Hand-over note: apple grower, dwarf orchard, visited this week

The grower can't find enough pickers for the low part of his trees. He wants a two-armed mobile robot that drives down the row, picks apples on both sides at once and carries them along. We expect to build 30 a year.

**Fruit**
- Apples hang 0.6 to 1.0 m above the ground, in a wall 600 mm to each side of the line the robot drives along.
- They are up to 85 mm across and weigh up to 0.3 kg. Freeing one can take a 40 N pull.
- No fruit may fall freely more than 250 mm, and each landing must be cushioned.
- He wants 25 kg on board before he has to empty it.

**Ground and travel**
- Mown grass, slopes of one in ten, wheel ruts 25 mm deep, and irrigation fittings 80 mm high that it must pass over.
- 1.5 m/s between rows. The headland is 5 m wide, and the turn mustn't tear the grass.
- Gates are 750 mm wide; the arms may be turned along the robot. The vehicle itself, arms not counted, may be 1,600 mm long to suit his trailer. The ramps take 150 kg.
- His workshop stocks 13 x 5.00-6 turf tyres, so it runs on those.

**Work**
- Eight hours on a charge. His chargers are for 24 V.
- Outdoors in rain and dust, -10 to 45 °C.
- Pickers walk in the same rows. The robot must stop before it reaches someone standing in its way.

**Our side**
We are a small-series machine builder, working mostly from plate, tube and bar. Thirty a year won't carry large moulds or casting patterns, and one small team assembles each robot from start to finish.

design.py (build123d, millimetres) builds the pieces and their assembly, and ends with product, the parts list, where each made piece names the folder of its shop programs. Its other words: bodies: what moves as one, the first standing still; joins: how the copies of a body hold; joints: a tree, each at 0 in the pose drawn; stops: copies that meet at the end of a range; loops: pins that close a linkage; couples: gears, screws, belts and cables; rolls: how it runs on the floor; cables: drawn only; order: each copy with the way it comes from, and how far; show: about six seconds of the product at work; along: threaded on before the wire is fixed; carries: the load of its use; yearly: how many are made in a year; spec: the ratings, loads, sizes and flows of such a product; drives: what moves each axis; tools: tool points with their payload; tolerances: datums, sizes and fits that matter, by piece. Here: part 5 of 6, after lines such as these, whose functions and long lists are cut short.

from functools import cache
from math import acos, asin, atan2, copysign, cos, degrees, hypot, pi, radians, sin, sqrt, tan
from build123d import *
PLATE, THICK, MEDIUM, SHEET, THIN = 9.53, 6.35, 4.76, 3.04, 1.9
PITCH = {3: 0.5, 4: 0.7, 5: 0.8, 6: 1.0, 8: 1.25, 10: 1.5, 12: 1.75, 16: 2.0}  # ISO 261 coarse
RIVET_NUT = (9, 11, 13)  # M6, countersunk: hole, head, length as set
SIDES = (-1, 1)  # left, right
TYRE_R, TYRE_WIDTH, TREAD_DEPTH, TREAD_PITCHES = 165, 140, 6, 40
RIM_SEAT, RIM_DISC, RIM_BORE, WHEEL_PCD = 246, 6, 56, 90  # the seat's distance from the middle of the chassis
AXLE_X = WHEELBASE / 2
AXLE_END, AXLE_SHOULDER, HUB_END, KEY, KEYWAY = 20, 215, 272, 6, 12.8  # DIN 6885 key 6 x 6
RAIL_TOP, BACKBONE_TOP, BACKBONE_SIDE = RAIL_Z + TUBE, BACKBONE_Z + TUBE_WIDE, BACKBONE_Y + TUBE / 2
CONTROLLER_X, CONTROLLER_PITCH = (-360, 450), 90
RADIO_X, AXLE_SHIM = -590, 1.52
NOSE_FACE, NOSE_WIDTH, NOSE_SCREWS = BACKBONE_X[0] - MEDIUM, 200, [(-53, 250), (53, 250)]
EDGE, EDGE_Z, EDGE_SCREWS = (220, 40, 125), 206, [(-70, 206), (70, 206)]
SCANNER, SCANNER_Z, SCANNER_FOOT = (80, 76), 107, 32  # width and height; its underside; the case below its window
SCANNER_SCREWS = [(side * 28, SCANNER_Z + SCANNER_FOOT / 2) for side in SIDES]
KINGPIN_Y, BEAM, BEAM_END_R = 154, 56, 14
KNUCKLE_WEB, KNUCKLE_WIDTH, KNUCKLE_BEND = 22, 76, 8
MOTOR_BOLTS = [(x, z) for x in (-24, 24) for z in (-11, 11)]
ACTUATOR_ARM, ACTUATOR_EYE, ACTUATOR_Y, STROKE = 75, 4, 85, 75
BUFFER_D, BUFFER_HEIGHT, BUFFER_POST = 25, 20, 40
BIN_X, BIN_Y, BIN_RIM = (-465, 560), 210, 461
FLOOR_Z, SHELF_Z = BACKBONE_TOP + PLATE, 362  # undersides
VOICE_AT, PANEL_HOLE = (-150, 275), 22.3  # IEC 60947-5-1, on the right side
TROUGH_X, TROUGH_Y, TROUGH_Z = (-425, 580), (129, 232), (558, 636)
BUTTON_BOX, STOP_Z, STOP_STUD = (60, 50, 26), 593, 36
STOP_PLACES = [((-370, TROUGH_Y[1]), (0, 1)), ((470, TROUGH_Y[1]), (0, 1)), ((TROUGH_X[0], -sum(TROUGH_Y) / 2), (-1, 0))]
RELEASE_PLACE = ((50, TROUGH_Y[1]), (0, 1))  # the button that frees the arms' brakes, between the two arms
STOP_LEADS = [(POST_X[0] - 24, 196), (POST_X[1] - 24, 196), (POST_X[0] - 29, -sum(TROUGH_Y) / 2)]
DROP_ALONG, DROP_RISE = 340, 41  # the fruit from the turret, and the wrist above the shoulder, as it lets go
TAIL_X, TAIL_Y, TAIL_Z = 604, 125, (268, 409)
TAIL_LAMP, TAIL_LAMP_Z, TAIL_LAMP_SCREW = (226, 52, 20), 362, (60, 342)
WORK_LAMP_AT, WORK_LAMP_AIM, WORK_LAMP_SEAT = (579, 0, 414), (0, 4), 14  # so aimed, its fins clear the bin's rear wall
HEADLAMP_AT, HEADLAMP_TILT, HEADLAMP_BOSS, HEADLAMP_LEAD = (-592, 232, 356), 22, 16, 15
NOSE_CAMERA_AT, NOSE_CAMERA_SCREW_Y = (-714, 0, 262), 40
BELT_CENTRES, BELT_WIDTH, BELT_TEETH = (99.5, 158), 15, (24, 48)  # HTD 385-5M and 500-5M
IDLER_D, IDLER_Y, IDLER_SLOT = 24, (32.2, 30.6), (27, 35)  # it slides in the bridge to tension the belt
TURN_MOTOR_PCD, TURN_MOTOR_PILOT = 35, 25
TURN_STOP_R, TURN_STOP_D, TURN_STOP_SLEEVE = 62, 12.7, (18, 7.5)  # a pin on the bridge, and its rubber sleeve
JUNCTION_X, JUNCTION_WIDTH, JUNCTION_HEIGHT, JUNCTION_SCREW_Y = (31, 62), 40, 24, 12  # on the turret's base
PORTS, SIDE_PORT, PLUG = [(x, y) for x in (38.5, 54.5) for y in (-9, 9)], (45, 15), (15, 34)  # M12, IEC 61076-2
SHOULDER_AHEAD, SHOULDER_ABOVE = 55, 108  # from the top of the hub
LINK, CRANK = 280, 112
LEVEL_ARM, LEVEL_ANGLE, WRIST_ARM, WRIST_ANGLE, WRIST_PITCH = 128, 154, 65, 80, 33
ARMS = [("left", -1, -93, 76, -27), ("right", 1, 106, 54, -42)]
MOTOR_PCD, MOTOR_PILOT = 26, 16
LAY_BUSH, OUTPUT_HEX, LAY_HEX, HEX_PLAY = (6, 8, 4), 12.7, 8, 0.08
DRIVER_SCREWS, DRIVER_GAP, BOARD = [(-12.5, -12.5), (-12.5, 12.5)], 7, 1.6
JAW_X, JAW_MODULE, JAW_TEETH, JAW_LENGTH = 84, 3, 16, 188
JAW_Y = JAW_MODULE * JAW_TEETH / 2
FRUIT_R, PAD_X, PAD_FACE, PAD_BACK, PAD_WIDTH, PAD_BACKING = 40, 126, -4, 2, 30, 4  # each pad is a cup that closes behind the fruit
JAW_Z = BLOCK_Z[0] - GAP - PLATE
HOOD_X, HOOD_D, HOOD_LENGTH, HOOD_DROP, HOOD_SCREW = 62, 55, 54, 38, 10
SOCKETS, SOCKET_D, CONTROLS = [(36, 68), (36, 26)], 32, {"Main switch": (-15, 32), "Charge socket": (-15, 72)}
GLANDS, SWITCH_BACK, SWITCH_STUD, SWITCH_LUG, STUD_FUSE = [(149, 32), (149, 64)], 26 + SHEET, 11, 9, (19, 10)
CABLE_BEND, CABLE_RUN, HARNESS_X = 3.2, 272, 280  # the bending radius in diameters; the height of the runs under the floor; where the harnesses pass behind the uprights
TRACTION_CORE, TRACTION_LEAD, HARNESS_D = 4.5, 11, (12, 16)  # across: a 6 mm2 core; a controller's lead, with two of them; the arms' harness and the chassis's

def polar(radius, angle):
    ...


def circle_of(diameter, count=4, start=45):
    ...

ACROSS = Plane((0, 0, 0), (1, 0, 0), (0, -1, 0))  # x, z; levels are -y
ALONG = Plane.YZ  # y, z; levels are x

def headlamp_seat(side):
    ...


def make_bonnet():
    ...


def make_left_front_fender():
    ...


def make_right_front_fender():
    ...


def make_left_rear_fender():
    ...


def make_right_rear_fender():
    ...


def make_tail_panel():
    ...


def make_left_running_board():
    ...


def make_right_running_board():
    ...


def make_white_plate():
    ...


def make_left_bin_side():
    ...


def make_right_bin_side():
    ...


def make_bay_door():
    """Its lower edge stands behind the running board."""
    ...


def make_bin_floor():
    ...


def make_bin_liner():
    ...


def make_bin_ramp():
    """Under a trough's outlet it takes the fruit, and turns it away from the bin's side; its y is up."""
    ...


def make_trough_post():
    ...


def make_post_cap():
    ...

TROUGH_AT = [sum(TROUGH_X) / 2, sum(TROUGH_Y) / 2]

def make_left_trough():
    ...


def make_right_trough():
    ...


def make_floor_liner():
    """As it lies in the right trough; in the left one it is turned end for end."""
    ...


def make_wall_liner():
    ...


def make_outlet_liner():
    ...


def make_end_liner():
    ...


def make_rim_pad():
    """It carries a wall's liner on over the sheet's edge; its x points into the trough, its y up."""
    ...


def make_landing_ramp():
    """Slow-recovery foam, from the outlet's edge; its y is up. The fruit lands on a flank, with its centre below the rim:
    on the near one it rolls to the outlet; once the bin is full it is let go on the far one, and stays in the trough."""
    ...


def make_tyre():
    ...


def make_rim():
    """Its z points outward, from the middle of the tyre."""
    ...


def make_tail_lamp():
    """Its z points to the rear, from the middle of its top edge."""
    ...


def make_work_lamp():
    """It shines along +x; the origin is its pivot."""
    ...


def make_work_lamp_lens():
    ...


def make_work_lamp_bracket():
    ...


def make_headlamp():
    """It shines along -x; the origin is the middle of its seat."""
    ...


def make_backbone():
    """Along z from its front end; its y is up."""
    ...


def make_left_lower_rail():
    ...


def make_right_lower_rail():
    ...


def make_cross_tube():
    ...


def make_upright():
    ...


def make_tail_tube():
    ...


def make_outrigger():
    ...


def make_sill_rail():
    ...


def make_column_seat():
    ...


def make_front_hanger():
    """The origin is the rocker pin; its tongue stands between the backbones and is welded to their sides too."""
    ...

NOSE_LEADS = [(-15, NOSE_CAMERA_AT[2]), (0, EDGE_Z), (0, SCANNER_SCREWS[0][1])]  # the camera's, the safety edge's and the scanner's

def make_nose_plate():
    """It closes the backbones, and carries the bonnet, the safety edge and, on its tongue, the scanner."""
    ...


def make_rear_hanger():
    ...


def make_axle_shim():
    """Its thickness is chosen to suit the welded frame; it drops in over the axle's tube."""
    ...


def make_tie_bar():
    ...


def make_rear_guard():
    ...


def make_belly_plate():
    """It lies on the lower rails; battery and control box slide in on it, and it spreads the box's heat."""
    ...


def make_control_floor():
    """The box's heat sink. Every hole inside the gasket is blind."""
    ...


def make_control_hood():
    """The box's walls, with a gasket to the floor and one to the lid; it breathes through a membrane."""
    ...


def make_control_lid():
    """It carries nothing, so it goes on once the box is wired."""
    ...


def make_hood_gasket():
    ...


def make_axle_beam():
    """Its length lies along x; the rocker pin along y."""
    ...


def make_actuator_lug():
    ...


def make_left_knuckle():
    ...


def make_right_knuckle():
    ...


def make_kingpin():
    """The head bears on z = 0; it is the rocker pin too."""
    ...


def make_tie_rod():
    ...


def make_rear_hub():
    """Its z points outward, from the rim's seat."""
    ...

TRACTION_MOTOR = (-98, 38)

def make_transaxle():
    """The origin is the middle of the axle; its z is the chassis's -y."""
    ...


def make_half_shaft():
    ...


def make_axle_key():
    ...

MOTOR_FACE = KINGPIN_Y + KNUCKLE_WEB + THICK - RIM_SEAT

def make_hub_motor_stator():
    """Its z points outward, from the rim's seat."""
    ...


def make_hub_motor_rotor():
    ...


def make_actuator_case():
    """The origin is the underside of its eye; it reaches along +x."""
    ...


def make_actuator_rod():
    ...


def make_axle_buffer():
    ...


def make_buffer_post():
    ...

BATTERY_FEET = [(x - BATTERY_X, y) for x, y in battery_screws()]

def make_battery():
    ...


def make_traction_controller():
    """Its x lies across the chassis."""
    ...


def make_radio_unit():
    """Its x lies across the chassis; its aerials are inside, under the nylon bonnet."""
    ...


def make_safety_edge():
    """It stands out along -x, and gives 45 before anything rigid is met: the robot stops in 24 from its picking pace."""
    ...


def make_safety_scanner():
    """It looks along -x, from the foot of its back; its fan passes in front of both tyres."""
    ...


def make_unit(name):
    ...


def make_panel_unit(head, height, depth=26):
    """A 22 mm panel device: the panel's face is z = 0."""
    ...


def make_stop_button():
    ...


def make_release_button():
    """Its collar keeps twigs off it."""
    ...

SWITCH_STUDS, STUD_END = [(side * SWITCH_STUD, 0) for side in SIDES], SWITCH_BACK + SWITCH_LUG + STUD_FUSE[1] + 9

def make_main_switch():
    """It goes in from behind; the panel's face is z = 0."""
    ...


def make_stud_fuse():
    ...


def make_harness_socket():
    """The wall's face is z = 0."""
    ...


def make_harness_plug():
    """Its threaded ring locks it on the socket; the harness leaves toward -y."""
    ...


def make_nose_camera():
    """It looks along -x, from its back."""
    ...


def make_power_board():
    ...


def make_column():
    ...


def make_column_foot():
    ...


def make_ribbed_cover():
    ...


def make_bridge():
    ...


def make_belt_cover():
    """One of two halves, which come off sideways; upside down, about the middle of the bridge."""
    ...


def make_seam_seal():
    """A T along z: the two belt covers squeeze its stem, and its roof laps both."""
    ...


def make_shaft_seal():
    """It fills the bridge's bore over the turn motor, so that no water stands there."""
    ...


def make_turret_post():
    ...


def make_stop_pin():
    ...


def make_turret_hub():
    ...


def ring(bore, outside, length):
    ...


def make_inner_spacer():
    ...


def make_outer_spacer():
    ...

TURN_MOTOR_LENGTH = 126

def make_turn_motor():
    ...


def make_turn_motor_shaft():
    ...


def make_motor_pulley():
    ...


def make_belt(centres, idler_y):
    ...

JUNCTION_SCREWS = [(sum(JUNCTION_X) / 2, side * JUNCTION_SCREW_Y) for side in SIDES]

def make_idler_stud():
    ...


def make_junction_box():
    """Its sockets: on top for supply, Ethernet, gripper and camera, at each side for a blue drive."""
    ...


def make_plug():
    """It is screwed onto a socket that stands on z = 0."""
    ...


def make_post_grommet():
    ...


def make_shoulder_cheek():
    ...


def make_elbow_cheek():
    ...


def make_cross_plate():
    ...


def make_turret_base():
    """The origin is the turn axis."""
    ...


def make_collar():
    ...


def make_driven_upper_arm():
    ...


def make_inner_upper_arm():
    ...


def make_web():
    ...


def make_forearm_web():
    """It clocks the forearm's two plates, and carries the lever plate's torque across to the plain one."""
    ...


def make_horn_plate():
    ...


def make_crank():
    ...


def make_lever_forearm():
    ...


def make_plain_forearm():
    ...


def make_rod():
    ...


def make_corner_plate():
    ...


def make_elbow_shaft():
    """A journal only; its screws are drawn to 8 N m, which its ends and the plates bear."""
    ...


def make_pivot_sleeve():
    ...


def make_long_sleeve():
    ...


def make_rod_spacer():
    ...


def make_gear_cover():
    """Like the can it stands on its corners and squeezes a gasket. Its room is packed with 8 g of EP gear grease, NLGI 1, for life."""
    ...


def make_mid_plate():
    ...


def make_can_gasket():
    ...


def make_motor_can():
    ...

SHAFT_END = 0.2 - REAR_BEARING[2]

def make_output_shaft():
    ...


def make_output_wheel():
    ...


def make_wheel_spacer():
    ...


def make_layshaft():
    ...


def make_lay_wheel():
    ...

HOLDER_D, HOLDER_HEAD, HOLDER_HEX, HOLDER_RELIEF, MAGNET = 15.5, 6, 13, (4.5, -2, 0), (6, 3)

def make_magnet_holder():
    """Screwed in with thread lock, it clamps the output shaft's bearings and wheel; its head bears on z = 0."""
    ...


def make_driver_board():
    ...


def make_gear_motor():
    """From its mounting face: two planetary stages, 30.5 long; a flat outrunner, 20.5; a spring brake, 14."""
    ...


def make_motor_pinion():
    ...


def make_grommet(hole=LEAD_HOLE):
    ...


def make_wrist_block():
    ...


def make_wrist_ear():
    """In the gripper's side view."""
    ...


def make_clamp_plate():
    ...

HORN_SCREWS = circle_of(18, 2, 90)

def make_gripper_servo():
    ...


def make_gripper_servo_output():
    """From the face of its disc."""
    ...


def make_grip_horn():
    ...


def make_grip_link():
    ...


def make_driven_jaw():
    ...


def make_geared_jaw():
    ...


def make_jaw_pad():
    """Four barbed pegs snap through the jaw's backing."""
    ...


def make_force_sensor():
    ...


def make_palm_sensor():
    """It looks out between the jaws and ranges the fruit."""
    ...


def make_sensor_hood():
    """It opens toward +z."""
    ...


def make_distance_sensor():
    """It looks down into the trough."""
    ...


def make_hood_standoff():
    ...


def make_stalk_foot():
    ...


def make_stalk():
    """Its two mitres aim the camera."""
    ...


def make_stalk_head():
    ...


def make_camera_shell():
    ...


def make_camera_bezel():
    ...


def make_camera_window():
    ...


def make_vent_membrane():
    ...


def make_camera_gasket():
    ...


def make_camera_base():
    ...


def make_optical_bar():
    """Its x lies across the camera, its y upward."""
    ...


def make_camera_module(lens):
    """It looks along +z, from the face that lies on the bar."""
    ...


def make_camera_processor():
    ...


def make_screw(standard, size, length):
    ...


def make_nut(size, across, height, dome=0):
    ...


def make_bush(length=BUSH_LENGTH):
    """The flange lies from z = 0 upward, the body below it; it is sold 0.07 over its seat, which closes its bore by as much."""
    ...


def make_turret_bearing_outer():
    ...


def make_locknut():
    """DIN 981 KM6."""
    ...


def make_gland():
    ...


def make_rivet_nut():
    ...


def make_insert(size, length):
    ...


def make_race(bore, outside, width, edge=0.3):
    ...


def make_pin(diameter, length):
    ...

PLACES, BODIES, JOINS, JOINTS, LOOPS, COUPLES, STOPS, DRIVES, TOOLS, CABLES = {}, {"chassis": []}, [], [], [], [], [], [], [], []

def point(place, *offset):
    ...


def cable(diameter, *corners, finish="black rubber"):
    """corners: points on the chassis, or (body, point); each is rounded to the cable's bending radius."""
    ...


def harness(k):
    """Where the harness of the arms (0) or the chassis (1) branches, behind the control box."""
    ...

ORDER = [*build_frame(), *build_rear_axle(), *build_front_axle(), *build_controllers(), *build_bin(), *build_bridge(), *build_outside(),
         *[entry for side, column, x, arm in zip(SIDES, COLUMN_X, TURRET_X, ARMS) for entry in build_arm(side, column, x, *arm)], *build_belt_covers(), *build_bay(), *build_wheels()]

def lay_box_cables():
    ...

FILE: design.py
def lay_chassis_cables():
    floor, trunk = BACKBONE_TOP, harness(1)
    lane = lambda y: [trunk, (HARNESS_X, y, trunk[2]), (HARNESS_X, y, CABLE_RUN)]
    for side, x in zip(SIDES, CONTROLLER_X):
        face = x - side * 55
        cable(TRACTION_LEAD, *lane(-130), (face - side * 60, -130, CABLE_RUN), (face - side * 36, -112, floor + 18), (face - side * 36, -30, floor + 18), (face, -30, floor + 18))
    motor = AXLE_X + TRACTION_MOTOR[0]
    cable(8, (CONTROLLER_X[1] - 55, 5, floor + 18), (motor, 5, floor + 18), (motor, 5, TYRE_R + TRACTION_MOTOR[1] + 45))
    cable(5, (CONTROLLER_X[1], 20, floor), (CONTROLLER_X[1], 20, CABLE_RUN), (260, 45, CABLE_RUN), (-300, 45, CABLE_RUN), (-AXLE_X + 50, 30, CABLE_RUN), (-AXLE_X - 50, 20, CABLE_RUN),
          *[("actuator case", (-AXLE_X - ACTUATOR_ARM - 36, 0, z)) for z in (CABLE_RUN, 223)])
    cable(4, trunk, (HARNESS_X + 14, 80, trunk[2] + 20), (HARNESS_X + 14, 150, trunk[2] + 20), (HARNESS_X + 14, 150, VOICE_AT[1]), (VOICE_AT[0], 150, VOICE_AT[1]), (VOICE_AT[0], BIN_Y - 26, VOICE_AT[1]))
    front_splice, rear_splice = (-470, -40, 345), (530, -60, 345)
    cable(8, *lane(-104), (-235, -104, CABLE_RUN), (-290, -100, 326), (-330, -60, 347), front_splice)
    cable(6, *lane(-104), (330, -104, CABLE_RUN), (420, -104, 330), (490, -90, 345), rear_splice)
    cable(5, front_splice, (-520, -15, 335), (-545, -15, 280), (-650, -15, NOSE_CAMERA_AT[2]), (NOSE_CAMERA_AT[0], -15, NOSE_CAMERA_AT[2]))
    cable(5, front_splice, (-520, -30, floor + 15), (RADIO_X + 25, -30, floor + 15))
    cable(4, (RADIO_X - 10, 10, floor), (RADIO_X - 10, 10, 250), (-640, 0, EDGE_Z), (NOSE_FACE, 0, EDGE_Z))
    cable(4, (RADIO_X - 10, -30, floor), (RADIO_X - 10, -30, 255), (-645, 0, NOSE_LEADS[2][1]), (NOSE_FACE, *NOSE_LEADS[2]))
    below, hang, box_bottom, box_y = SHELF_Z - 11, TROUGH_Z[0] - 20, STOP_Z - BUTTON_BOX[1] / 2, TROUGH_Y[1] + BUTTON_BOX[2] / 2
    for splice, ((x, _), _), (lead_x, lead_y) in zip((front_splice, rear_splice), STOP_PLACES, STOP_LEADS):
        cable(4, splice, (lead_x, 60, below - 7), (lead_x, 150, below - 4), (lead_x, lead_y, below - 2), (lead_x, lead_y, hang), (lead_x, lead_y + 34, hang), (x, box_y, hang), (x, box_y, box_bottom))
    cable(4, front_splice, (STOP_LEADS[2][0], -130, below - 9), (*STOP_LEADS[2], below - 4), (*STOP_LEADS[2], box_bottom))
    cable(4, (STOP_PLACES[0][0][0] + BUTTON_BOX[0] / 2, TROUGH_Y[1] + 4, STOP_Z - 16), (RELEASE_PLACE[0][0] - BUTTON_BOX[0] / 2, TROUGH_Y[1] + 4, STOP_Z - 16))
    cable(4, rear_splice, (572, 0, TAIL_LAMP_SCREW[1]), (TAIL_X, 0, TAIL_LAMP_SCREW[1]))
    cable(4, rear_splice, (WORK_LAMP_AT[0], 36, 352), (WORK_LAMP_AT[0], 36, 436), (WORK_LAMP_AT[0] - 4, 28, 461))
    for side, name in zip(SIDES, ("left", "right")):
        neck = side * (KINGPIN_Y + KNUCKLE_WEB + THICK + 6)
        cable(6, *[(CONTROLLER_X[0], 25 * side, z) for z in (floor, 215)], *[(f"{name} knuckle", (-AXLE_X + x, y, TYRE_R)) for x, y in ((58, side * 135), (58, neck), (34, neck))])
        cable(4, front_splice, (-505, side * 20 - 40, 345), (-535, side * 170, 340), *[point(headlamp_seat(side).location, HEADLAMP_LEAD, 0, z) for z in (-26, 0)])


lay_box_cables()
lay_chassis_cables()


def copies(name, shape):
    return [place * shape for place in PLACES[name]]


if __name__ == "__main__":
    assembly = Compound(children=[
        *copies("Cross tube", make_cross_tube()),  # Cross tube
        *copies("Left lower rail", make_left_lower_rail()),  # Left lower rail
        *copies("Right lower rail", make_right_lower_rail()),  # Right lower rail
        *copies("Outrigger", make_outrigger()),  # Outrigger
        *copies("Upright", make_upright()),  # Upright
        *copies("Backbone", make_backbone()),  # Backbone
        *copies("Column seat", make_column_seat()),  # Column seat
        *copies("Front hanger", make_front_hanger()),  # Front hanger
        *copies("Nose plate", make_nose_plate()),  # Nose plate
        *copies("Rear hanger", make_rear_hanger()),  # Rear hanger
        *copies("Tail tube", make_tail_tube()),  # Tail tube
        *copies("Rear guard", make_rear_guard()),  # Rear guard
        *copies("Actuator lug", make_actuator_lug()),  # Actuator lug
        *copies("Left knuckle", make_left_knuckle()),  # Left knuckle
        *copies("Right knuckle", make_right_knuckle()),  # Right knuckle
        *copies("Axle beam", make_axle_beam()),  # Axle beam
        *copies("Tie rod", make_tie_rod()),  # Tie rod
        *copies("Rear hub", make_rear_hub()),  # Rear hub
        *copies("Kingpin", make_kingpin()),  # Kingpin
        *copies("Tie bar", make_tie_bar()),  # Tie bar
        *copies("Pivot sleeve", make_pivot_sleeve()),  # Pivot sleeve
        *copies("Long sleeve", make_long_sleeve()),  # Long sleeve
        *copies("Elbow shaft", make_elbow_shaft()),  # Elbow shaft
        *copies("Wheel spacer", make_wheel_spacer()),  # Wheel spacer
        *copies("Turret post", make_turret_post()),  # Turret post
        *copies("Stop pin", make_stop_pin()),  # Stop pin
        *copies("Belly plate", make_belly_plate()),  # Belly plate
        *copies("Axle shim", make_axle_shim()),  # Axle shim
        *copies("Control hood", make_control_hood()),  # Control hood
        *copies("Control floor", make_control_floor()),  # Control floor
        *copies("Control lid", make_control_lid()),  # Control lid
        *copies("Bay door", make_bay_door()),  # Bay door
        *copies("Bin floor", make_bin_floor()),  # Bin floor
        *copies("Left bin side", make_left_bin_side()),  # Left bin side
        *copies("Right bin side", make_right_bin_side()),  # Right bin side
        *copies("Belt cover", make_belt_cover()),  # Belt cover
        *copies("Left trough", make_left_trough()),  # Left trough
        *copies("Right trough", make_right_trough()),  # Right trough
        *copies("Trough post", make_trough_post()),  # Trough post
        *copies("Post cap", make_post_cap()),  # Post cap
        *copies("Sill rail", make_sill_rail()),  # Sill rail
        *copies("Floor liner", make_floor_liner()),  # Floor liner
        *copies("Wall liner", make_wall_liner()),  # Wall liner
        *copies("Landing ramp", make_landing_ramp()),  # Landing ramp
        *copies("Outlet liner", make_outlet_liner()),  # Outlet liner
        *copies("End liner", make_end_liner()),  # End liner
        *copies("Rim pad", make_rim_pad()),  # Rim pad
        *copies("Bin liner", make_bin_liner()),  # Bin liner

        *copies("Bin ramp", make_bin_ramp()),  # Bin ramp
        *copies("Seam seal", make_seam_seal()),  # Seam seal
        *copies("Left front fender", make_left_front_fender()),  # Left front fender
        *copies("Right front fender", make_right_front_fender()),  # Right front fender
        *copies("Left rear fender", make_left_rear_fender()),  # Left rear fender
        *copies("Right rear fender", make_right_rear_fender()),  # Right rear fender
        *copies("Bonnet", make_bonnet()),  # Bonnet
        *copies("Tail panel", make_tail_panel()),  # Tail panel
        *copies("Left running board", make_left_running_board()),  # Left running board
        *copies("Right running board", make_right_running_board()),  # Right running board
        *copies("White plate", make_white_plate()),  # White plate
        *copies("Column", make_column()),  # Column
        *copies("Column foot", make_column_foot()),  # Column foot
        *copies("Bridge", make_bridge()),  # Bridge
        *copies("Turret hub", make_turret_hub()),  # Turret hub
        *copies("Inner spacer", make_inner_spacer()),  # Inner spacer
        *copies("Outer spacer", make_outer_spacer()),  # Outer spacer
        *copies("Shoulder cheek", make_shoulder_cheek()),  # Shoulder cheek
        *copies("Elbow cheek", make_elbow_cheek()),  # Elbow cheek
        *copies("Cross plate", make_cross_plate()),  # Cross plate
        *copies("Turret base", make_turret_base()),  # Turret base
        *copies("Collar", make_collar()),  # Collar
        *copies("Driven upper arm", make_driven_upper_arm()),  # Driven upper arm
        *copies("Inner upper arm", make_inner_upper_arm()),  # Inner upper arm
        *copies("Web", make_web()),  # Web
        *copies("Forearm web", make_forearm_web()),  # Forearm web
        *copies("Horn plate", make_horn_plate()),  # Horn plate
        *copies("Crank", make_crank()),  # Crank
        *copies("Lever forearm", make_lever_forearm()),  # Lever forearm
        *copies("Plain forearm", make_plain_forearm()),  # Plain forearm
        *copies("Rod", make_rod()),  # Rod
        *copies("Corner plate", make_corner_plate()),  # Corner plate
        *copies("Rod spacer", make_rod_spacer()),  # Rod spacer
        *copies("Wrist block", make_wrist_block()),  # Wrist block
        *copies("Wrist ear", make_wrist_ear()),  # Wrist ear
        *copies("Clamp plate", make_clamp_plate()),  # Clamp plate
        *copies("Grip horn", make_grip_horn()),  # Grip horn
        *copies("Grip link", make_grip_link()),  # Grip link
        *copies("Sensor hood", make_sensor_hood()),  # Sensor hood
        *copies("Stalk", make_stalk()),  # Stalk
        *copies("Stalk foot", make_stalk_foot()),  # Stalk foot
        *copies("Stalk head", make_stalk_head()),  # Stalk head
        *copies("Camera base", make_camera_base()),  # Camera base
        *copies("Optical bar", make_optical_bar()),  # Optical bar
        *copies("Driven jaw", make_driven_jaw()),  # Driven jaw
        *copies("Geared jaw", make_geared_jaw()),  # Geared jaw
        *copies("Camera shell", make_camera_shell()),  # Camera shell
        *copies("Camera bezel", make_camera_bezel()),  # Camera bezel
        *copies("Jaw pad", make_jaw_pad()),  # Jaw pad
        *copies("Can gasket", make_can_gasket()),  # Can gasket
        *copies("Camera gasket", make_camera_gasket()),  # Camera gasket
        *copies("Hood gasket", make_hood_gasket()),  # Hood gasket
        *copies("Gear cover", make_gear_cover()),  # Gear cover
        *copies("Mid plate", make_mid_plate()),  # Mid plate
        *copies("Motor can", make_motor_can()),  # Motor can
        *copies("Output shaft", make_output_shaft()),  # Output shaft
        *copies("Magnet holder", make_magnet_holder()),  # Magnet holder
        *copies("Output wheel", make_output_wheel()),  # Output wheel
        *copies("Layshaft", make_layshaft()),  # Layshaft
        *copies("Lay wheel", make_lay_wheel()),  # Lay wheel
        *copies("Driver board", make_driver_board()),  # Driver board
        *copies("Power board", make_power_board()),  # Power board
        *copies("Button screw M4x8, thread lock", make_screw("ISO7380", 4, 8)),  # Button screw M4x8, thread lock
        *copies("Button screw M4x10, nylon patch", make_screw("ISO7380", 4, 10)),  # Button screw M4x10, nylon patch
        *copies("Button screw M4x14, nylon patch", make_screw("ISO7380", 4, 14)),  # Button screw M4x14, nylon patch
        *copies("Button screw M4x14, thread lock", make_screw("ISO7380", 4, 14)),  # Button screw M4x14, thread lock
        *copies("Button screw M4x16, thread lock", make_screw("ISO7380", 4, 16)),  # Button screw M4x16, thread lock
        *copies("Button screw M4x30, thread lock", make_screw("ISO7380", 4, 30)),  # Button screw M4x30, thread lock
        *copies("Button screw M5x12, nylon patch", make_screw("ISO7380", 5, 12)),  # Button screw M5x12, nylon patch
        *copies("Button screw M5x16", make_screw("ISO7380", 5, 16)),  # Button screw M5x16
        *copies("Button screw M5x16, thread lock", make_screw("ISO7380", 5, 16)),  # Button screw M5x16, thread lock
        *copies("Button screw M6x12, nylon patch", make_screw("ISO7380", 6, 12)),  # Button screw M6x12, nylon patch
        *copies("Button screw M6x16", make_screw("ISO7380", 6, 16)),  # Button screw M6x16
        *copies("Button screw M6x16, nylon patch", make_screw("ISO7380", 6, 16)),  # Button screw M6x16, nylon patch
        *copies("Button screw M6x25, nylon patch", make_screw("ISO7380", 6, 25)),  # Button screw M6x25, nylon patch
        *copies("Button screw M8x12, thread lock", make_screw("ISO7380", 8, 12)),  # Button screw M8x12, thread lock
        *copies("Button screw M8x20, thread lock", make_screw("ISO7380", 8, 20)),  # Button screw M8x20, thread lock
        *copies("Button screw M8x22, thread lock", make_screw("ISO7380", 8, 22)),  # Button screw M8x22, thread lock
        *copies("Button screw M8x25, thread lock", make_screw("ISO7380", 8, 25)),  # Button screw M8x25, thread lock
        *copies("Button screw M8x30", make_screw("ISO7380", 8, 30)),  # Button screw M8x30
        *copies("Button screw M8x35, thread lock", make_screw("ISO7380", 8, 35)),  # Button screw M8x35, thread lock
        *copies("Button screw M8x45, thread lock", make_screw("ISO7380", 8, 45)),  # Button screw M8x45, thread lock
        *copies("Cap screw M3x6, nylon patch", make_screw("ISO4762", 3, 6)),  # Cap screw M3x6, nylon patch
        *copies("Cap screw M3x12, nylon patch", make_screw("ISO4762", 3, 12)),  # Cap screw M3x12, nylon patch
        *copies("Cap screw M3x16, thread lock", make_screw("ISO4762", 3, 16)),  # Cap screw M3x16, thread lock
        *copies("Cap screw M3x40, thread lock", make_screw("ISO4762", 3, 40)),  # Cap screw M3x40, thread lock
        *copies("Cap screw M4x35, nylon patch", make_screw("ISO4762", 4, 35)),  # Cap screw M4x35, nylon patch
        *copies("Cap screw M5x20, thread lock", make_screw("ISO4762", 5, 20)),  # Cap screw M5x20, thread lock
        *copies("Cap screw M8x10, thread lock", make_screw("ISO4762", 8, 10)),  # Cap screw M8x10, thread lock
        *copies("Cap screw M8x16, thread lock", make_screw("ISO4762", 8, 16)),  # Cap screw M8x16, thread lock
        *copies("Cap screw M8x20, thread lock", make_screw("ISO4762", 8, 20)),  # Cap screw M8x20, thread lock
        *copies("Countersunk screw M3x12, thread lock", make_screw("ISO10642", 3, 12)),  # Countersunk screw M3x12, thread lock
        *copies("Countersunk screw M4x16, thread lock", make_screw("ISO10642", 4, 16)),  # Countersunk screw M4x16, thread lock
        *copies("Countersunk screw M5x16, thread lock", make_screw("ISO10642", 5, 16)),  # Countersunk screw M5x16, thread lock
        *copies("Countersunk screw M6x20, thread lock", make_screw("ISO10642", 6, 20)),  # Countersunk screw M6x20, thread lock
        *copies("Countersunk screw M6x20, nylon patch", make_screw("ISO10642", 6, 20)),  # Countersunk screw M6x20, nylon patch
        *copies("Countersunk screw M6x45, nylon patch", make_screw("ISO10642", 6, 45)),  # Countersunk screw M6x45, nylon patch
        *copies("Set screw M4x6, thread lock", make_screw("ISO4026", 4, 6)),  # Set screw M4x6, thread lock
        *copies("Tapping screw 4.8x13", make_screw("TAPPING", 4.8, 13)),  # Tapping screw 4.8x13
        *copies("Tapping screw 2.9x9.5", make_screw("TAPPING", 2.9, 9.5)),  # Tapping screw 2.9x9.5
        *copies("Nut M8", make_nut(8, 13, 6.8)),  # Nut M8
        *copies("Lock nut M4", make_nut(4, 7, 5)),  # Lock nut M4
        *copies("Lock nut M5", make_nut(5, 8, 6.2)),  # Lock nut M5
        *copies("Lock nut M8", make_nut(8, 13, 9.2)),  # Lock nut M8
        *copies("Lock nut M6", make_nut(6, 10, 7)),  # Lock nut M6
        *copies("Lock nut M10", make_nut(10, 16, 11.4)),  # Lock nut M10
        *copies("Dome nut M16, thread lock", make_nut(16, 24, 12.8, 32)),  # Dome nut M16, thread lock
        *copies("Gland nut", make_nut(16, 24, 8)),  # Gland nut
        *copies("Cable gland", make_gland()),  # Cable gland
        *copies("Insert M6", make_insert(6, 12)),  # Insert M6
        *copies("Insert M4", make_insert(4, 8)),  # Insert M4
        *copies("Clinch stud M4x12", make_pin(4, 12)),  # Clinch stud M4x12
        *copies("Washer M4", ring(4.3, 9, 0.8)),  # Washer M4
        *copies("Washer M5", ring(5.3, 10, 1)),  # Washer M5
        *copies("Washer M6", ring(6.4, 12, 1.6)),  # Washer M6
        *copies("Washer M8", ring(8.4, 16, 1.6)),  # Washer M8
        *copies("Washer M10", ring(10.5, 20, 2)),  # Washer M10
        *copies("Washer M16", ring(17, 30, 3)),  # Washer M16
        *copies("Dowel 3x12", make_pin(3, 12)),  # Dowel 3x12
        *copies("Dowel 4x12", make_pin(4, 12)),  # Dowel 4x12
        *copies("Front bearing inner ring", make_race(15, 19.2, 7)),  # Front bearing inner ring
        *copies("Front bearing outer ring", make_race(19.7, 28, 7)),  # Front bearing outer ring
        *copies("Rear bearing inner ring", make_race(12, 15.8, 6)),  # Rear bearing inner ring
        *copies("Rear bearing outer ring", make_race(16.3, 24, 6)),  # Rear bearing outer ring
        *copies("Turret bearing inner ring", make_race(30, 38, 13, 0.6)),  # Turret bearing inner ring
        *copies("Turret bearing outer ring", make_turret_bearing_outer()),  # Turret bearing outer ring
        *copies("Encoder magnet", make_pin(*MAGNET)),  # Encoder magnet
        *copies("Elbow shim", ring(12.1, 18, 0.5)),  # Elbow shim
        *copies("Rivet nut M6", make_rivet_nut()),  # Rivet nut M6
        *copies("Buffer post", make_buffer_post()),  # Buffer post
        *copies("Bearing locknut, thread lock", make_locknut()),  # Bearing locknut, thread lock
        *copies("Flanged bush", make_bush()),  # Flanged bush
        *copies("Axle bush", make_bush(12)),  # Axle bush
        *copies("Layshaft bush", make_race(LAY_BUSH[0] + 0.01, LAY_BUSH[1] + 0.04, LAY_BUSH[2], 0.2)),  # Layshaft bush
        *copies("Board spacer", ring(3.2, 6, DRIVER_GAP)),  # Board spacer
        *copies("Hood standoff", make_hood_standoff()),  # Hood standoff
        *copies("Grommet", make_grommet()),  # Grommet
        *copies("Split grommet", make_grommet(PLUG[0] + 1)),  # Split grommet
        *copies("Post grommet", make_post_grommet()),  # Post grommet
        *copies("Axle key", make_axle_key()),  # Axle key
        *copies("Axle buffer", make_axle_buffer()),  # Axle buffer
        *copies("Stop sleeve", ring(TURN_STOP_D - 0.2, *TURN_STOP_SLEEVE)),  # Stop sleeve
        *copies("Tyre", make_tyre()),  # Tyre
        *copies("Rim", make_rim()),  # Rim
        *copies("Transaxle", make_transaxle()),  # Transaxle
        *copies("Half shaft", make_half_shaft()),  # Half shaft
        *copies("Hub motor stator", make_hub_motor_stator()),  # Hub motor stator
        *copies("Hub motor rotor", make_hub_motor_rotor()),  # Hub motor rotor
        *copies("Steering actuator case", make_actuator_case()),  # Steering actuator case
        *copies("Steering actuator rod", make_actuator_rod()),  # Steering actuator rod
        *copies("Turn motor", make_turn_motor()),  # Turn motor
        *copies("Turn motor shaft", make_turn_motor_shaft()),  # Turn motor shaft
        *copies("Shaft seal", make_shaft_seal()),  # Shaft seal
        *copies("Motor pulley", make_motor_pulley()),  # Motor pulley
        *copies("Idler stud", make_idler_stud()),  # Idler stud
        *copies("Idler roller", ring(10.1, IDLER_D, BELT_WIDTH + 2)),  # Idler roller
        *copies("Short belt", make_belt(BELT_CENTRES[0], IDLER_Y[0])),  # Short belt
        *copies("Long belt", make_belt(BELT_CENTRES[1], IDLER_Y[1])),  # Long belt
        *copies("Ribbed cover", make_ribbed_cover()),  # Ribbed cover
        *copies("Plug M12", make_plug()),  # Plug M12
        *copies("Junction box", make_junction_box()),  # Junction box
        *copies("Gear motor", make_gear_motor()),  # Gear motor
        *copies("Gear motor pinion", make_motor_pinion()),  # Gear motor pinion
        *copies("Gripper servo", make_gripper_servo()),  # Gripper servo
        *copies("Gripper servo output", make_gripper_servo_output()),  # Gripper servo output
        *copies("Force sensor", make_force_sensor()),  # Force sensor
        *copies("Distance sensor", make_distance_sensor()),  # Distance sensor
        *copies("Palm sensor", make_palm_sensor()),  # Palm sensor
        *copies("Imager", make_camera_module(35)),  # Imager
        *copies("Line projector", make_camera_module(30)),  # Line projector
        *copies("Camera processor", make_camera_processor()),  # Camera processor
        *copies("Camera window", make_camera_window()),  # Camera window
        *copies("Vent membrane", make_vent_membrane()),  # Vent membrane
        *copies("Battery", make_battery()),  # Battery
        *copies("Traction controller", make_traction_controller()),  # Traction controller
        *copies("Radio unit", make_radio_unit()),  # Radio unit
        *copies("Safety edge", make_safety_edge()),  # Safety edge
        *copies("Safety scanner", make_safety_scanner()),  # Safety scanner
        *copies("Computer", make_unit("Computer")),  # Computer
        *copies("Safety relay", make_unit("Safety relay")),  # Safety relay
        *copies("Breaker block", make_unit("Breaker block")),  # Breaker block
        *copies("Contactor", make_unit("Contactor")),  # Contactor
        *copies("Stop button", make_stop_button()),  # Stop button
        *copies("Release button", make_release_button()),  # Release button
        *copies("Main switch", make_main_switch()),  # Main switch
        *copies("Stud fuse", make_stud_fuse()),  # Stud fuse
        *copies("Charge socket", make_panel_unit(26, 9)),  # Charge socket
        *copies("Voice unit", make_panel_unit(46, 16)),  # Voice unit
        *copies("Panel nut", make_nut(22, 27, 5)),  # Panel nut
        *copies("Harness socket", make_harness_socket()),  # Harness socket
        *copies("Socket nut", make_nut(SOCKET_D, 36, 5)),  # Socket nut
        *copies("Harness plug", make_harness_plug()),  # Harness plug
        *copies("Headlamp", make_headlamp()),  # Headlamp
        *copies("Tail lamp", make_tail_lamp()),  # Tail lamp
        *copies("Work lamp", make_work_lamp()),  # Work lamp
        *copies("Work lamp lens", make_work_lamp_lens()),  # Work lamp lens
        *copies("Work lamp bracket", make_work_lamp_bracket()),  # Work lamp bracket
        *copies("Nose camera", make_nose_camera()),  # Nose camera
    ])

STEEL, STAINLESS, ALUMINIUM, BENT_ALUMINIUM = "mild steel S235", "stainless steel 303", "aluminium 6061-T6", "aluminium 5052-H32"
BLACK, DARK_GREY, MID_GREY, RED = "black paint", "#585858 paint", "#bcbcbc paint", "#d42a26 paint"
PALE, BLUE = "#dcdcdc anodised aluminium", "#3f93c6 anodised aluminium"
WHEEL = "turf tyre 13 x 5.00-6 on a 6 inch aluminium rim"
TRANSAXLE = "scooter transaxle 25 N m: DC motor 24 V 250 W, gearbox 32:1 with differential, encoder, spring brake 4 N m with release lever"
HUB_MOTOR = "geared brushless hub motor 24 V 125 W, 12.5 N m, with Hall encoder and spring brake with release lever"
ACTUATOR = "linear actuator 24 V 40 W, 500 N moving and 2500 N at rest, 75 mm stroke, self-locking, with potentiometer"
TURN_MOTOR = "brushless planetary gear motor 42 mm, 24 V 40 W, 50:1, with spring brake 0.15 N m, CAN driver and multi-turn absolute encoder, IP65"
IDLER = "belt idler 24 x 17 on sealed ball bearings, with M8 stud"
GEAR_MOTOR = "brushless planetary gear motor 32 mm, 24 V 30 W, 45:1, 3.1 N m, with pinion shaft, Hall encoder and spring brake 0.14 N m"
SERVO = "CAN servo 24 V 15 W, 5 N m, spur gears 250:1, with potentiometer and sensor inputs"
WORK_LAMP = "LED work lamp 24 V 18 W on a bracket"


def made(name, material, finish, **more):
    return {"folder": name.lower().replace(" ", "_"), "material": material, "finish": finish, **more}


def threads(size, points, start, end, pitch=None, male=False, plane=Plane.XY):
    return [{"male": male, "d": size, "pitch": pitch or PITCH[size], "from": point(plane.location, *at, start), "to": point(plane.location, *at, end)} for at in points]


def screw(name, finish="zinc steel"):
    return {"bought": name, "finish": finish}


def bought(name, finish, material, grams, tapped=None):
    return {"bought": name, "finish": finish, "material": material, "grams": grams, **({"threads": tapped} if tapped else {})}


PANEL_THREAD = threads(22, [(0, 0)], 0, -14, 1.5, male=True)
MADE = {
    "Cross tube": (STEEL, BLACK),
    "Left lower rail": (STEEL, BLACK),
    "Right lower rail": (STEEL, BLACK),
    "Outrigger": (STEEL, BLACK),
    "Upright": (STEEL, BLACK),
    "Backbone": (STEEL, BLACK),
    "Column seat": (STEEL, BLACK),
    "Front hanger": (STEEL, BLACK),
    "Nose plate": (STEEL, BLACK),
    "Rear hanger": (STEEL, BLACK),
    "Tail tube": (STEEL, BLACK),
    "Rear guard": (STEEL, BLACK),
    "Actuator lug": (STEEL, BLACK),
    "Left knuckle": (STEEL, BLACK),
    "Right knuckle": (STEEL, BLACK),
    "Axle beam": (ALUMINIUM, "black anodised aluminium"),
    "Tie rod": (ALUMINIUM, "black anodised aluminium"),
    "Rear hub": ("steel C45", "zinc steel"),
    "Kingpin": ("alloy steel 42CrMo4", "nickel"),
    "Tie bar": (STAINLESS, "stainless steel"),
    "Pivot sleeve": (STAINLESS, "stainless steel"),
    "Long sleeve": (STAINLESS, "stainless steel"),
    "Elbow shaft": (STAINLESS, "stainless steel"),
    "Wheel spacer": (STAINLESS, "stainless steel"),
    "Turret post": (STAINLESS, "stainless steel"),
    "Stop pin": (STAINLESS, "stainless steel"),
    "Belly plate": (BENT_ALUMINIUM, "aluminium"),
    "Axle shim": (BENT_ALUMINIUM, "aluminium"),
    "Control hood": ("PA12", "#585858 paint"),
    "Control floor": (ALUMINIUM, "aluminium"),
    "Control lid": (BENT_ALUMINIUM, "aluminium"),
    "Bay door": (BENT_ALUMINIUM, DARK_GREY),
    "Bin floor": (BENT_ALUMINIUM, DARK_GREY),
    "Left bin side": (BENT_ALUMINIUM, DARK_GREY),
    "Right bin side": (BENT_ALUMINIUM, DARK_GREY),
    "Belt cover": (BENT_ALUMINIUM, DARK_GREY),
    "Left trough": (BENT_ALUMINIUM, MID_GREY),
    "Right trough": (BENT_ALUMINIUM, MID_GREY),
    "Trough post": (ALUMINIUM, MID_GREY),
    "Post cap": (ALUMINIUM, MID_GREY),
    "Sill rail": (ALUMINIUM, MID_GREY),
    "Floor liner": ("foam", "#484848 rubber"),
    "Wall liner": ("foam", "#484848 rubber"),
    "Landing ramp": ("foam", "#484848 rubber"),
    "Outlet liner": ("foam", "#484848 rubber"),
    "End liner": ("foam", "#484848 rubber"),
    "Rim pad": ("foam", "#484848 rubber"),
    "Bin liner": ("foam", "#484848 rubber"),
    "Bin ramp": ("foam", "#484848 rubber"),
    "Seam seal": ("rubber EPDM", "black rubber"),
    "Left front fender": ("PA12", RED),
    "Right front fender": ("PA12", RED),
    "Left rear fender": ("PA12", RED, ("inside", "#b08878 plastic")),
    "Right rear fender": ("PA12", RED, ("inside", "#b08878 plastic")),
    "Bonnet": ("PA12", RED),
    "Tail panel": ("PA12", RED),
    "Left running board": ("PA12", "#3c3c3c plastic"),
    "Right running board": ("PA12", "#3c3c3c plastic"),
    "White plate": (BENT_ALUMINIUM, "white paint"),
    "Column": (ALUMINIUM, "black anodised aluminium"),
    "Column foot": (ALUMINIUM, "black anodised aluminium"),
    "Bridge": (ALUMINIUM, "black anodised aluminium"),
    "Turret hub": (ALUMINIUM, "black anodised aluminium"),
    "Inner spacer": (ALUMINIUM, "black anodised aluminium"),
    "Outer spacer": (ALUMINIUM, "black anodised aluminium"),
    "Shoulder cheek": (ALUMINIUM, PALE),
    "Elbow cheek": (ALUMINIUM, PALE),
    "Cross plate": (ALUMINIUM, PALE),
    "Turret base": (ALUMINIUM, PALE),
    "Collar": (ALUMINIUM, PALE),
    "Driven upper arm": (ALUMINIUM, PALE),
    "Inner upper arm": (ALUMINIUM, PALE),
    "Web": (ALUMINIUM, PALE),
    "Forearm web": (ALUMINIUM, PALE),
    "Horn plate": (ALUMINIUM, PALE),
    "Crank": (ALUMINIUM, PALE),
    "Lever forearm": (ALUMINIUM, PALE),
    "Plain forearm": (ALUMINIUM, PALE),
    "Rod": (ALUMINIUM, PALE),
    "Corner plate": (ALUMINIUM, PALE),
    "Rod spacer": (ALUMINIUM, PALE),
    "Wrist block": (ALUMINIUM, PALE),
    "Wrist ear": (ALUMINIUM, PALE),
    "Clamp plate": (ALUMINIUM, PALE),
    "Grip horn": (ALUMINIUM, PALE),
    "Grip link": (ALUMINIUM, PALE),
    "Sensor hood": (ALUMINIUM, PALE),
    "Stalk": (ALUMINIUM, PALE),
    "Stalk foot": (ALUMINIUM, PALE),
    "Stalk head": (ALUMINIUM, PALE),
    "Camera base": (ALUMINIUM, "aluminium"),
    "Optical bar": (ALUMINIUM, "aluminium"),
    "Driven jaw": ("PA12", "#e4e4e2 plastic"),
    "Geared jaw": ("PA12", "#e4e4e2 plastic"),
    "Camera shell": ("PA12", "#e4e4e2 plastic"),
    "Camera bezel": ("PA12", "#e4e4e2 plastic"),
    "Jaw pad": ("silicone", "#d8d8d8 rubber"),
    "Can gasket": ("rubber NBR", "black rubber"),
    "Camera gasket": ("foam", "black rubber"),
    "Hood gasket": ("foam", "black rubber"),
    "Gear cover": (ALUMINIUM, BLUE),
    "Mid plate": (ALUMINIUM, BLUE),
    "Motor can": (ALUMINIUM, BLUE),
    "Output shaft": ("alloy steel 42CrMo4", "nickel", ("threads", threads(6, [(0, 0)], SHAFT_END, SHAFT_END + 12))),
    "Magnet holder": (STAINLESS, "stainless steel", ("threads", threads(6, [(0, 0)], -2, -9, male=True))),
    "Output wheel": ("case-hardening steel 16MnCr5", "steel"),
    "Layshaft": ("case-hardening steel 16MnCr5", "steel"),
    "Lay wheel": ("case-hardening steel 16MnCr5", "steel"),
    "Driver board": ("FR4", "green plastic"),
    "Power board": ("FR4", "green plastic"),
}
BOUGHT = {
    "Button screw M4x8, thread lock": screw("ISO7380 M4x8"),
    "Button screw M4x10, nylon patch": screw("ISO7380 M4x10"),
    "Button screw M4x14, nylon patch": screw("ISO7380 M4x14"),
    "Button screw M4x14, thread lock": screw("ISO7380 M4x14"),
    "Button screw M4x16, thread lock": screw("ISO7380 M4x16"),
    "Button screw M4x30, thread lock": screw("ISO7380 M4x30"),
    "Button screw M5x12, nylon patch": screw("ISO7380 M5x12"),
    "Button screw M5x16": screw("ISO7380 M5x16"),
    "Button screw M5x16, thread lock": screw("ISO7380 M5x16"),
    "Button screw M6x12, nylon patch": screw("ISO7380 M6x12"),
    "Button screw M6x16": screw("ISO7380 M6x16"),
    "Button screw M6x16, nylon patch": screw("ISO7380 M6x16"),
    "Button screw M6x25, nylon patch": screw("ISO7380 M6x25"),
    "Button screw M8x12, thread lock": screw("ISO7380 M8x12"),
    "Button screw M8x20, thread lock": screw("ISO7380 M8x20"),
    "Button screw M8x22, thread lock": screw("ISO7380 M8x22"),
    "Button screw M8x25, thread lock": screw("ISO7380 M8x25"),
    "Button screw M8x30": screw("ISO7380 M8x30"),
    "Button screw M8x35, thread lock": screw("ISO7380 M8x35"),
    "Button screw M8x45, thread lock": screw("ISO7380 M8x45"),
    "Cap screw M3x6, nylon patch": screw("ISO4762 M3x6"),
    "Cap screw M3x12, nylon patch": screw("ISO4762 M3x12"),
    "Cap screw M3x16, thread lock": screw("ISO4762 M3x16"),
    "Cap screw M3x40, thread lock": screw("ISO4762 M3x40"),
    "Cap screw M4x35, nylon patch": screw("ISO4762 M4x35"),
    "Cap screw M5x20, thread lock": screw("ISO4762 M5x20"),
    "Cap screw M8x10, thread lock": screw("ISO4762 M8x10"),
    "Cap screw M8x16, thread lock": screw("ISO4762 M8x16"),
    "Cap screw M8x20, thread lock": screw("ISO4762 M8x20"),
    "Countersunk screw M3x12, thread lock": screw("ISO10642 M3x12"),
    "Countersunk screw M4x16, thread lock": screw("ISO10642 M4x16"),
    "Countersunk screw M5x16, thread lock": screw("ISO10642 M5x16"),
    "Countersunk screw M6x20, thread lock": screw("ISO10642 M6x20"),
    "Countersunk screw M6x20, nylon patch": screw("ISO10642 M6x20"),
    "Countersunk screw M6x45, nylon patch": screw("ISO10642 M6x45"),
    "Set screw M4x6, thread lock": screw("ISO4026 M4x6"),
    "Tapping screw 4.8x13": {"bought": "TAPPING 4.8x13"},
    "Tapping screw 2.9x9.5": {"bought": "TAPPING 2.9x9.5"},
    "Nut M8": {"bought": "ISO4032 M8"},
    "Lock nut M4": {"bought": "ISO10511 M4"},
    "Lock nut M5": {"bought": "ISO7040 M5"},
    "Lock nut M8": {"bought": "ISO7040 M8"},
    "Lock nut M6": {"bought": "ISO7040 M6"},
    "Lock nut M10": {"bought": "ISO7040 M10"},
    "Dome nut M16, thread lock": {"bought": "DIN1587 M16", "finish": "chrome"},
    "Gland nut": {"bought": "ISO4035 M16x1.5"},
    "Cable gland": {"bought": "GLAND M16"},
    "Insert M6": {"bought": "INSERT M6x12"},
    "Insert M4": {"bought": "INSERT M4x8"},
    "Clinch stud M4x12": {"bought": "STUD M4x12"},
    "Washer M4": {"bought": "ISO7089 M4"},
    "Washer M5": {"bought": "ISO7089 M5"},
    "Washer M6": {"bought": "ISO7089 M6"},
    "Washer M8": {"bought": "ISO7089 M8"},
    "Washer M10": {"bought": "ISO7089 M10"},
    "Washer M16": {"bought": "ISO7089 M16"},
    "Dowel 3x12": {"bought": "ISO2338 3x12"},
    "Dowel 4x12": {"bought": "ISO2338 4x12"},
    "Front bearing inner ring": {"bought": "BEARING 6902"},
    "Front bearing outer ring": {"bought": "BEARING 6902"},
    "Rear bearing inner ring": {"bought": "BEARING 6901"},
    "Rear bearing outer ring": {"bought": "BEARING 6901"},
    "Turret bearing inner ring": bought("stainless ball bearing 6006-2RS C3", "stainless steel", "stainless steel", 40),
    "Turret bearing outer ring": bought("stainless ball bearing 6006-2RS C3", "stainless steel", "stainless steel", 76),
    "Encoder magnet": bought("neodymium disc magnet 6 x 3, magnetised across its diameter", "chrome", "steel", 0.6),
    "Elbow shim": bought("shim ring DIN 988 12 x 18, 0.1 to 1 thick to suit", "steel", "steel", 0.6),
    "Rivet nut M6": bought("countersunk knurled rivet nut M6", "zinc steel", "steel", 3.5, threads(6, [(0, 0)], -4.5, -RIVET_NUT[2])),
    "Buffer post": bought("hexagon standoff M8 x 40, male-female", "zinc steel", "steel", 44, threads(8, [(0, 0)], 0, -14, male=True) + threads(8, [(0, 0)], BUFFER_POST, BUFFER_POST - 16)),
    "Bearing locknut, thread lock": bought("stainless locknut KM6 M30x1.5", "stainless steel", "stainless steel", 43, threads(30, [(0, 0)], 0, 7, 1.5)),
    "Flanged bush": bought("flanged polymer plain bearing 12 x 14 x 10", "#55565a plastic", "acetal (POM)", 1),
    "Axle bush": bought("flanged steel-backed PTFE plain bearing 12 x 14 x 12, 250 MPa at rest", "zinc steel", "steel", 5),
    "Layshaft bush": bought("wrapped PTFE-lined bush 6 x 8 x 4", "bronze", "phosphor bronze", 0.7),
    "Board spacer": bought("round spacer 3.2 x 6 x 7", "aluminium", "aluminium", 0.4),
    "Hood standoff": bought("hexagon standoff M4 x 38, male-female", "aluminium", "aluminium", 4, threads(4, [(0, 0)], 0, 4.5, male=True) + threads(4, [(0, 0)], -HOOD_DROP, 10 - HOOD_DROP)),
    "Grommet": bought("push-in cable grommet for a 7 mm hole", "black rubber", "rubber", 0.4),
    "Split grommet": bought("split cable grommet for a 16 mm hole", "black rubber", "rubber EPDM", 2),
    "Post grommet": bought("open grommet for a 20 mm hole", "black rubber", "rubber EPDM", 2),
    "Axle key": bought("parallel key DIN 6885 A 6 x 6 x 40", "steel", "steel", 11),
    "Axle buffer": bought("rubber buffer 25 x 20 with M8 stud", "black rubber", "rubber", 22, threads(8, [(0, 0)], 0, -12, male=True)),
    "Stop sleeve": bought("rubber buffer sleeve 12.5 x 18 x 7.5", "black rubber", "rubber EPDM", 1),
    "Tyre": bought(WHEEL, "#3a3a3a rubber", "rubber", 2700),
    "Rim": bought(WHEEL, "chrome", "aluminium", 900) | {"inside": "black paint"},
    "Transaxle": bought(TRANSAXLE, BLACK, "aluminium", 10000),
    "Half shaft": bought(TRANSAXLE, "steel", "steel", 900, threads(16, [(0, 0)], HUB_END - 2, HUB_END + 18, male=True)),
    "Hub motor stator": bought(HUB_MOTOR, BLACK, "steel", 1500, threads(8, MOTOR_BOLTS, MOTOR_FACE, MOTOR_FACE + 15)),
    "Hub motor rotor": bought(HUB_MOTOR, "chrome", "aluminium", 1100, threads(8, circle_of(WHEEL_PCD), 0, -12)),
    "Steering actuator case": bought(ACTUATOR, BLACK, "aluminium", 850),
    "Steering actuator rod": bought(ACTUATOR, "stainless steel", "stainless steel", 200),
    "Turn motor": bought(TURN_MOTOR, "steel", "steel", 790, threads(4, circle_of(TURN_MOTOR_PCD), 0, -9) + threads(12, [(0, 0)], -TURN_MOTOR_LENGTH, -TURN_MOTOR_LENGTH - 8, 1, True)),
    "Turn motor shaft": bought(TURN_MOTOR, "steel", "steel", 20),
    "Shaft seal": bought("radial shaft seal DIN 3760 AS 8 x 25 x 7", "black rubber", "rubber NBR", 5),
    "Motor pulley": bought("toothed pulley HTD 5M, 24 teeth, 15 wide, 8 bore with keyway", "aluminium", "aluminium", 60, threads(4, [(0, BELT_WIDTH + 5)], 11, 5.4, plane=ALONG)),
    "Idler stud": bought(IDLER, "steel", "stainless steel", 28, threads(8, [(0, 0)], -6, -23, male=True)),
    "Idler roller": bought(IDLER, "aluminium", "aluminium", 20),
    "Short belt": bought("toothed belt HTD 385-5M-15", "black rubber", "rubber", 22),
    "Long belt": bought("toothed belt HTD 500-5M-15", "black rubber", "rubber", 29),
    "Ribbed cover": bought("ribbed rubber sleeve, 75 bore", "#2c3a40 rubber", "rubber EPDM", 185),
    "Plug M12": bought("keyed hybrid plug M12, 24 V 16 A with signal pins, IP67", "black plastic", "PA6", 14, threads(12, [(0, 0)], 0, 9, 1)),
    "Junction box": bought("junction box with six M12 sockets, 24 V 16 A, each outlet with a self-resetting 5 A fuse, CAN and Ethernet, IP67", "black plastic", "PA6", 60, threads(4, JUNCTION_SCREWS, 0, 8) + threads(12, PORTS, JUNCTION_HEIGHT, JUNCTION_HEIGHT + 8, 1, True)
                           + [entry for side in SIDES for entry in threads(12, [SIDE_PORT], side * JUNCTION_WIDTH / 2, side * (JUNCTION_WIDTH / 2 + 8), 1, True, ACROSS)]),
    "Gear motor": bought(GEAR_MOTOR, "steel", "steel", 320, threads(3, circle_of(MOTOR_PCD), 0, -6)),
    "Gear motor pinion": bought(GEAR_MOTOR, "steel", "hardened steel", 16),
    "Gripper servo": bought(SERVO, BLUE, "aluminium", 290),
    "Gripper servo output": bought(SERVO, "aluminium", "aluminium", 14, threads(4, HORN_SCREWS, 0, 6)),
    "Force sensor": bought("film force sensor 0 to 50 N", "black plastic", "PET", 0.2),
    "Distance sensor": bought("time-of-flight distance sensor module 5 V 0.3 W", "black plastic", "ABS", 14),
    "Palm sensor": bought("time-of-flight distance sensor 5 V 0.3 W, 20 to 600 mm, IP67", "black plastic", "ABS", 6),
    "Imager": bought("global-shutter colour camera module with lens, 3.3 V 0.8 W", "black plastic", "aluminium", 28),
    "Line projector": bought("laser line projector module 5 V 1 W", "black plastic", "aluminium", 26),
    "Camera processor": bought("stereo vision processor module 24 V 5 W with gigabit Ethernet", "black plastic", "aluminium", 60),
    "Camera window": bought("tinted acrylic filter 191 x 56 x 2", "#6f6a3c glass", "acrylic", 26),
    "Vent membrane": bought("self-adhesive vent membrane 66 x 62, ePTFE on a polyester carrier, IP67", "dark grey plastic", "PET", 1),
    "Battery": bought("LiFePO4 battery 24 V 100 Ah with protection board, thermistor and 125 A fuse, IP65", "black plastic", "ABS", 19500, threads(6, BATTERY_FEET, 0, 10)),
    "Traction controller": bought("two-channel motor controller 24 V 2 x 40 A, CAN, safe torque off, brake outputs on a supply of their own, IP65", "black anodised aluminium", "aluminium", 650),
    "Radio unit": bought("two-channel radio stop receiver with Wi-Fi bridge, 24 V 4 W, IP65, sold with its hand transmitter, which has the stop, start and hold-to-run keys", "black plastic", "ABS", 220),
    "Safety edge": bought("safety edge 220 x 40 x 125 on an aluminium rail, 24 V, two channels, IP65", "black rubber", "rubber EPDM", 330, threads(6, [(y, 0) for y, _ in EDGE_SCREWS], 0, -13, plane=ALONG)),
    "Safety scanner": bought("outdoor safety laser scanner 24 V 6 W, 190 degrees, protective field to 4 m, two safety outputs, IP65", "black plastic", "aluminium", 700,
                             threads(6, [(y, z - SCANNER_Z) for y, z in SCANNER_SCREWS], 0, -13, plane=ALONG)),
    "Computer": bought("fanless computer 24 V 30 W with CAN, three Ethernet ports, 24 V outputs and inertial unit", "black plastic", "aluminium", 600),
    "Safety relay": bought("two-channel safety relay 24 V 2 W with feedback loop, four instant 6 A contacts and a delayed one", "yellow plastic", "PA6", 170),
    "Breaker block": bought("distribution block 24 V 150 A with three self-resetting 40 A breakers and a minus bar", "black plastic", "PA6", 150),
    "Contactor": bought("sealed contactor 24 V 100 A with mirror contact and coil diode", "black plastic", "PA6", 170),
    "Stop button": bought("emergency stop button in a box, two channels, 24 V 3 A, IP65", "red plastic", "PC", 150),
    "Release button": bought("shrouded push button in a box, one changeover and one make contact, 24 V 6 A, IP65", "blue plastic", "PC", 90),
    "Main switch": bought("key battery isolator 24 V 150 A, 22 mm, IP67", "black plastic", "PA6", 110, threads(22, [(0, 0)], -SHEET, 9, 1.5, male=True) + threads(8, SWITCH_STUDS, -SWITCH_BACK - SWITCH_LUG, -STUD_END, male=True)),
    "Stud fuse": bought("terminal fuse 30 A 58 V for an M8 stud, with an insulated tab for its lead", "black plastic", "PA6", 20),
    "Charge socket": bought("charge socket with cap and fuse, 22 mm, 29 V 20 A, IP67", "black plastic", "PA6", 30, PANEL_THREAD),
    "Voice unit": bought("panel speaker with microphone, 22 mm, 24 V 6 W", "black plastic", "ABS", 70, PANEL_THREAD),
    "Panel nut": bought("panel nut M22x1.5", "black plastic", "PA6", 3, threads(22, [(0, 0)], 0, 5, 1.5)),
    "Harness socket": bought("hybrid bulkhead socket M32, 24 V, 4 x 40 A, 16 signals, two Ethernet lines, IP67", "black plastic", "PA6", 45, threads(SOCKET_D, [(0, 0)], 0, -9.5, 1.5, True) + threads(SOCKET_D - 2, [(0, 0)], 3, 13, 1.5, True)),
    "Socket nut": bought("panel nut M32x1.5", "black plastic", "PA6", 5, threads(SOCKET_D, [(0, 0)], 0, 5, 1.5)),

    "Harness plug": bought("keyed angled hybrid plug with locking ring, 24 V, 4 x 40 A, 16 signals, two Ethernet lines, IP67", "black plastic", "PA6", 70, threads(SOCKET_D - 2, [(0, 0)], 3, 14, 1.5)),
    "Headlamp": bought("LED headlamp 24 V 5 W", "chrome", "ABS", 70, threads(6, [(0, 0)], 0, 12)),
    "Tail lamp": bought("LED tail lamp 24 V 2 W, smoked lens", "#707070 plastic", "PC", 160, threads(5, [(side * TAIL_LAMP_SCREW[0], TAIL_LAMP_SCREW[1] - TAIL_LAMP_Z) for side in SIDES], 0, 11)),
    "Work lamp": bought(WORK_LAMP, BLACK, "aluminium", 380),
    "Work lamp lens": bought(WORK_LAMP, "chrome", "PC", 40),
    "Work lamp bracket": bought(WORK_LAMP, "stainless steel", "stainless steel", 70, threads(8, [(0, 0)], 0, 10)),
    "Nose camera": bought("stereo obstacle camera 24 V 3 W, IP65", "black plastic", "aluminium", 120, threads(4, [(side * NOSE_CAMERA_SCREW_Y, 0) for side in SIDES], 0, -11, plane=ALONG)),
}
REACH = {"left shoulder": -25, "left elbow": 52, "right shoulder": -5, "right elbow": 62, "right turn": -17}
# The fruit is let go over the flank of the trough's ramp
FRUIT_X = JAW_X + sqrt(PAD_X ** 2 + (FRUIT_R - PAD_FACE) ** 2 - JAW_Y ** 2)
DROP_WRIST = hypot(DROP_ALONG, TROUGH_AT[1]) - SHOULDER_AHEAD - polar(FRUIT_X, WRIST_PITCH)[0] - polar(JAW_Z + PLATE / 2, WRIST_PITCH + 90)[0]
DROP_SLOPES = [degrees(atan2(DROP_RISE, DROP_WRIST) - side * acos(hypot(DROP_RISE, DROP_WRIST) / (2 * LINK))) for side in SIDES]
DROP_TURN = degrees(atan2(TROUGH_AT[1], DROP_ALONG))
DROP = {f"{name} {joint}": round(end - start, 1) for side, (name, _, *pose) in zip(SIDES, ARMS)
        for joint, start, end in zip(("turn", "shoulder", "elbow"), pose, (90 + 90 * side - DROP_TURN, *DROP_SLOPES))}
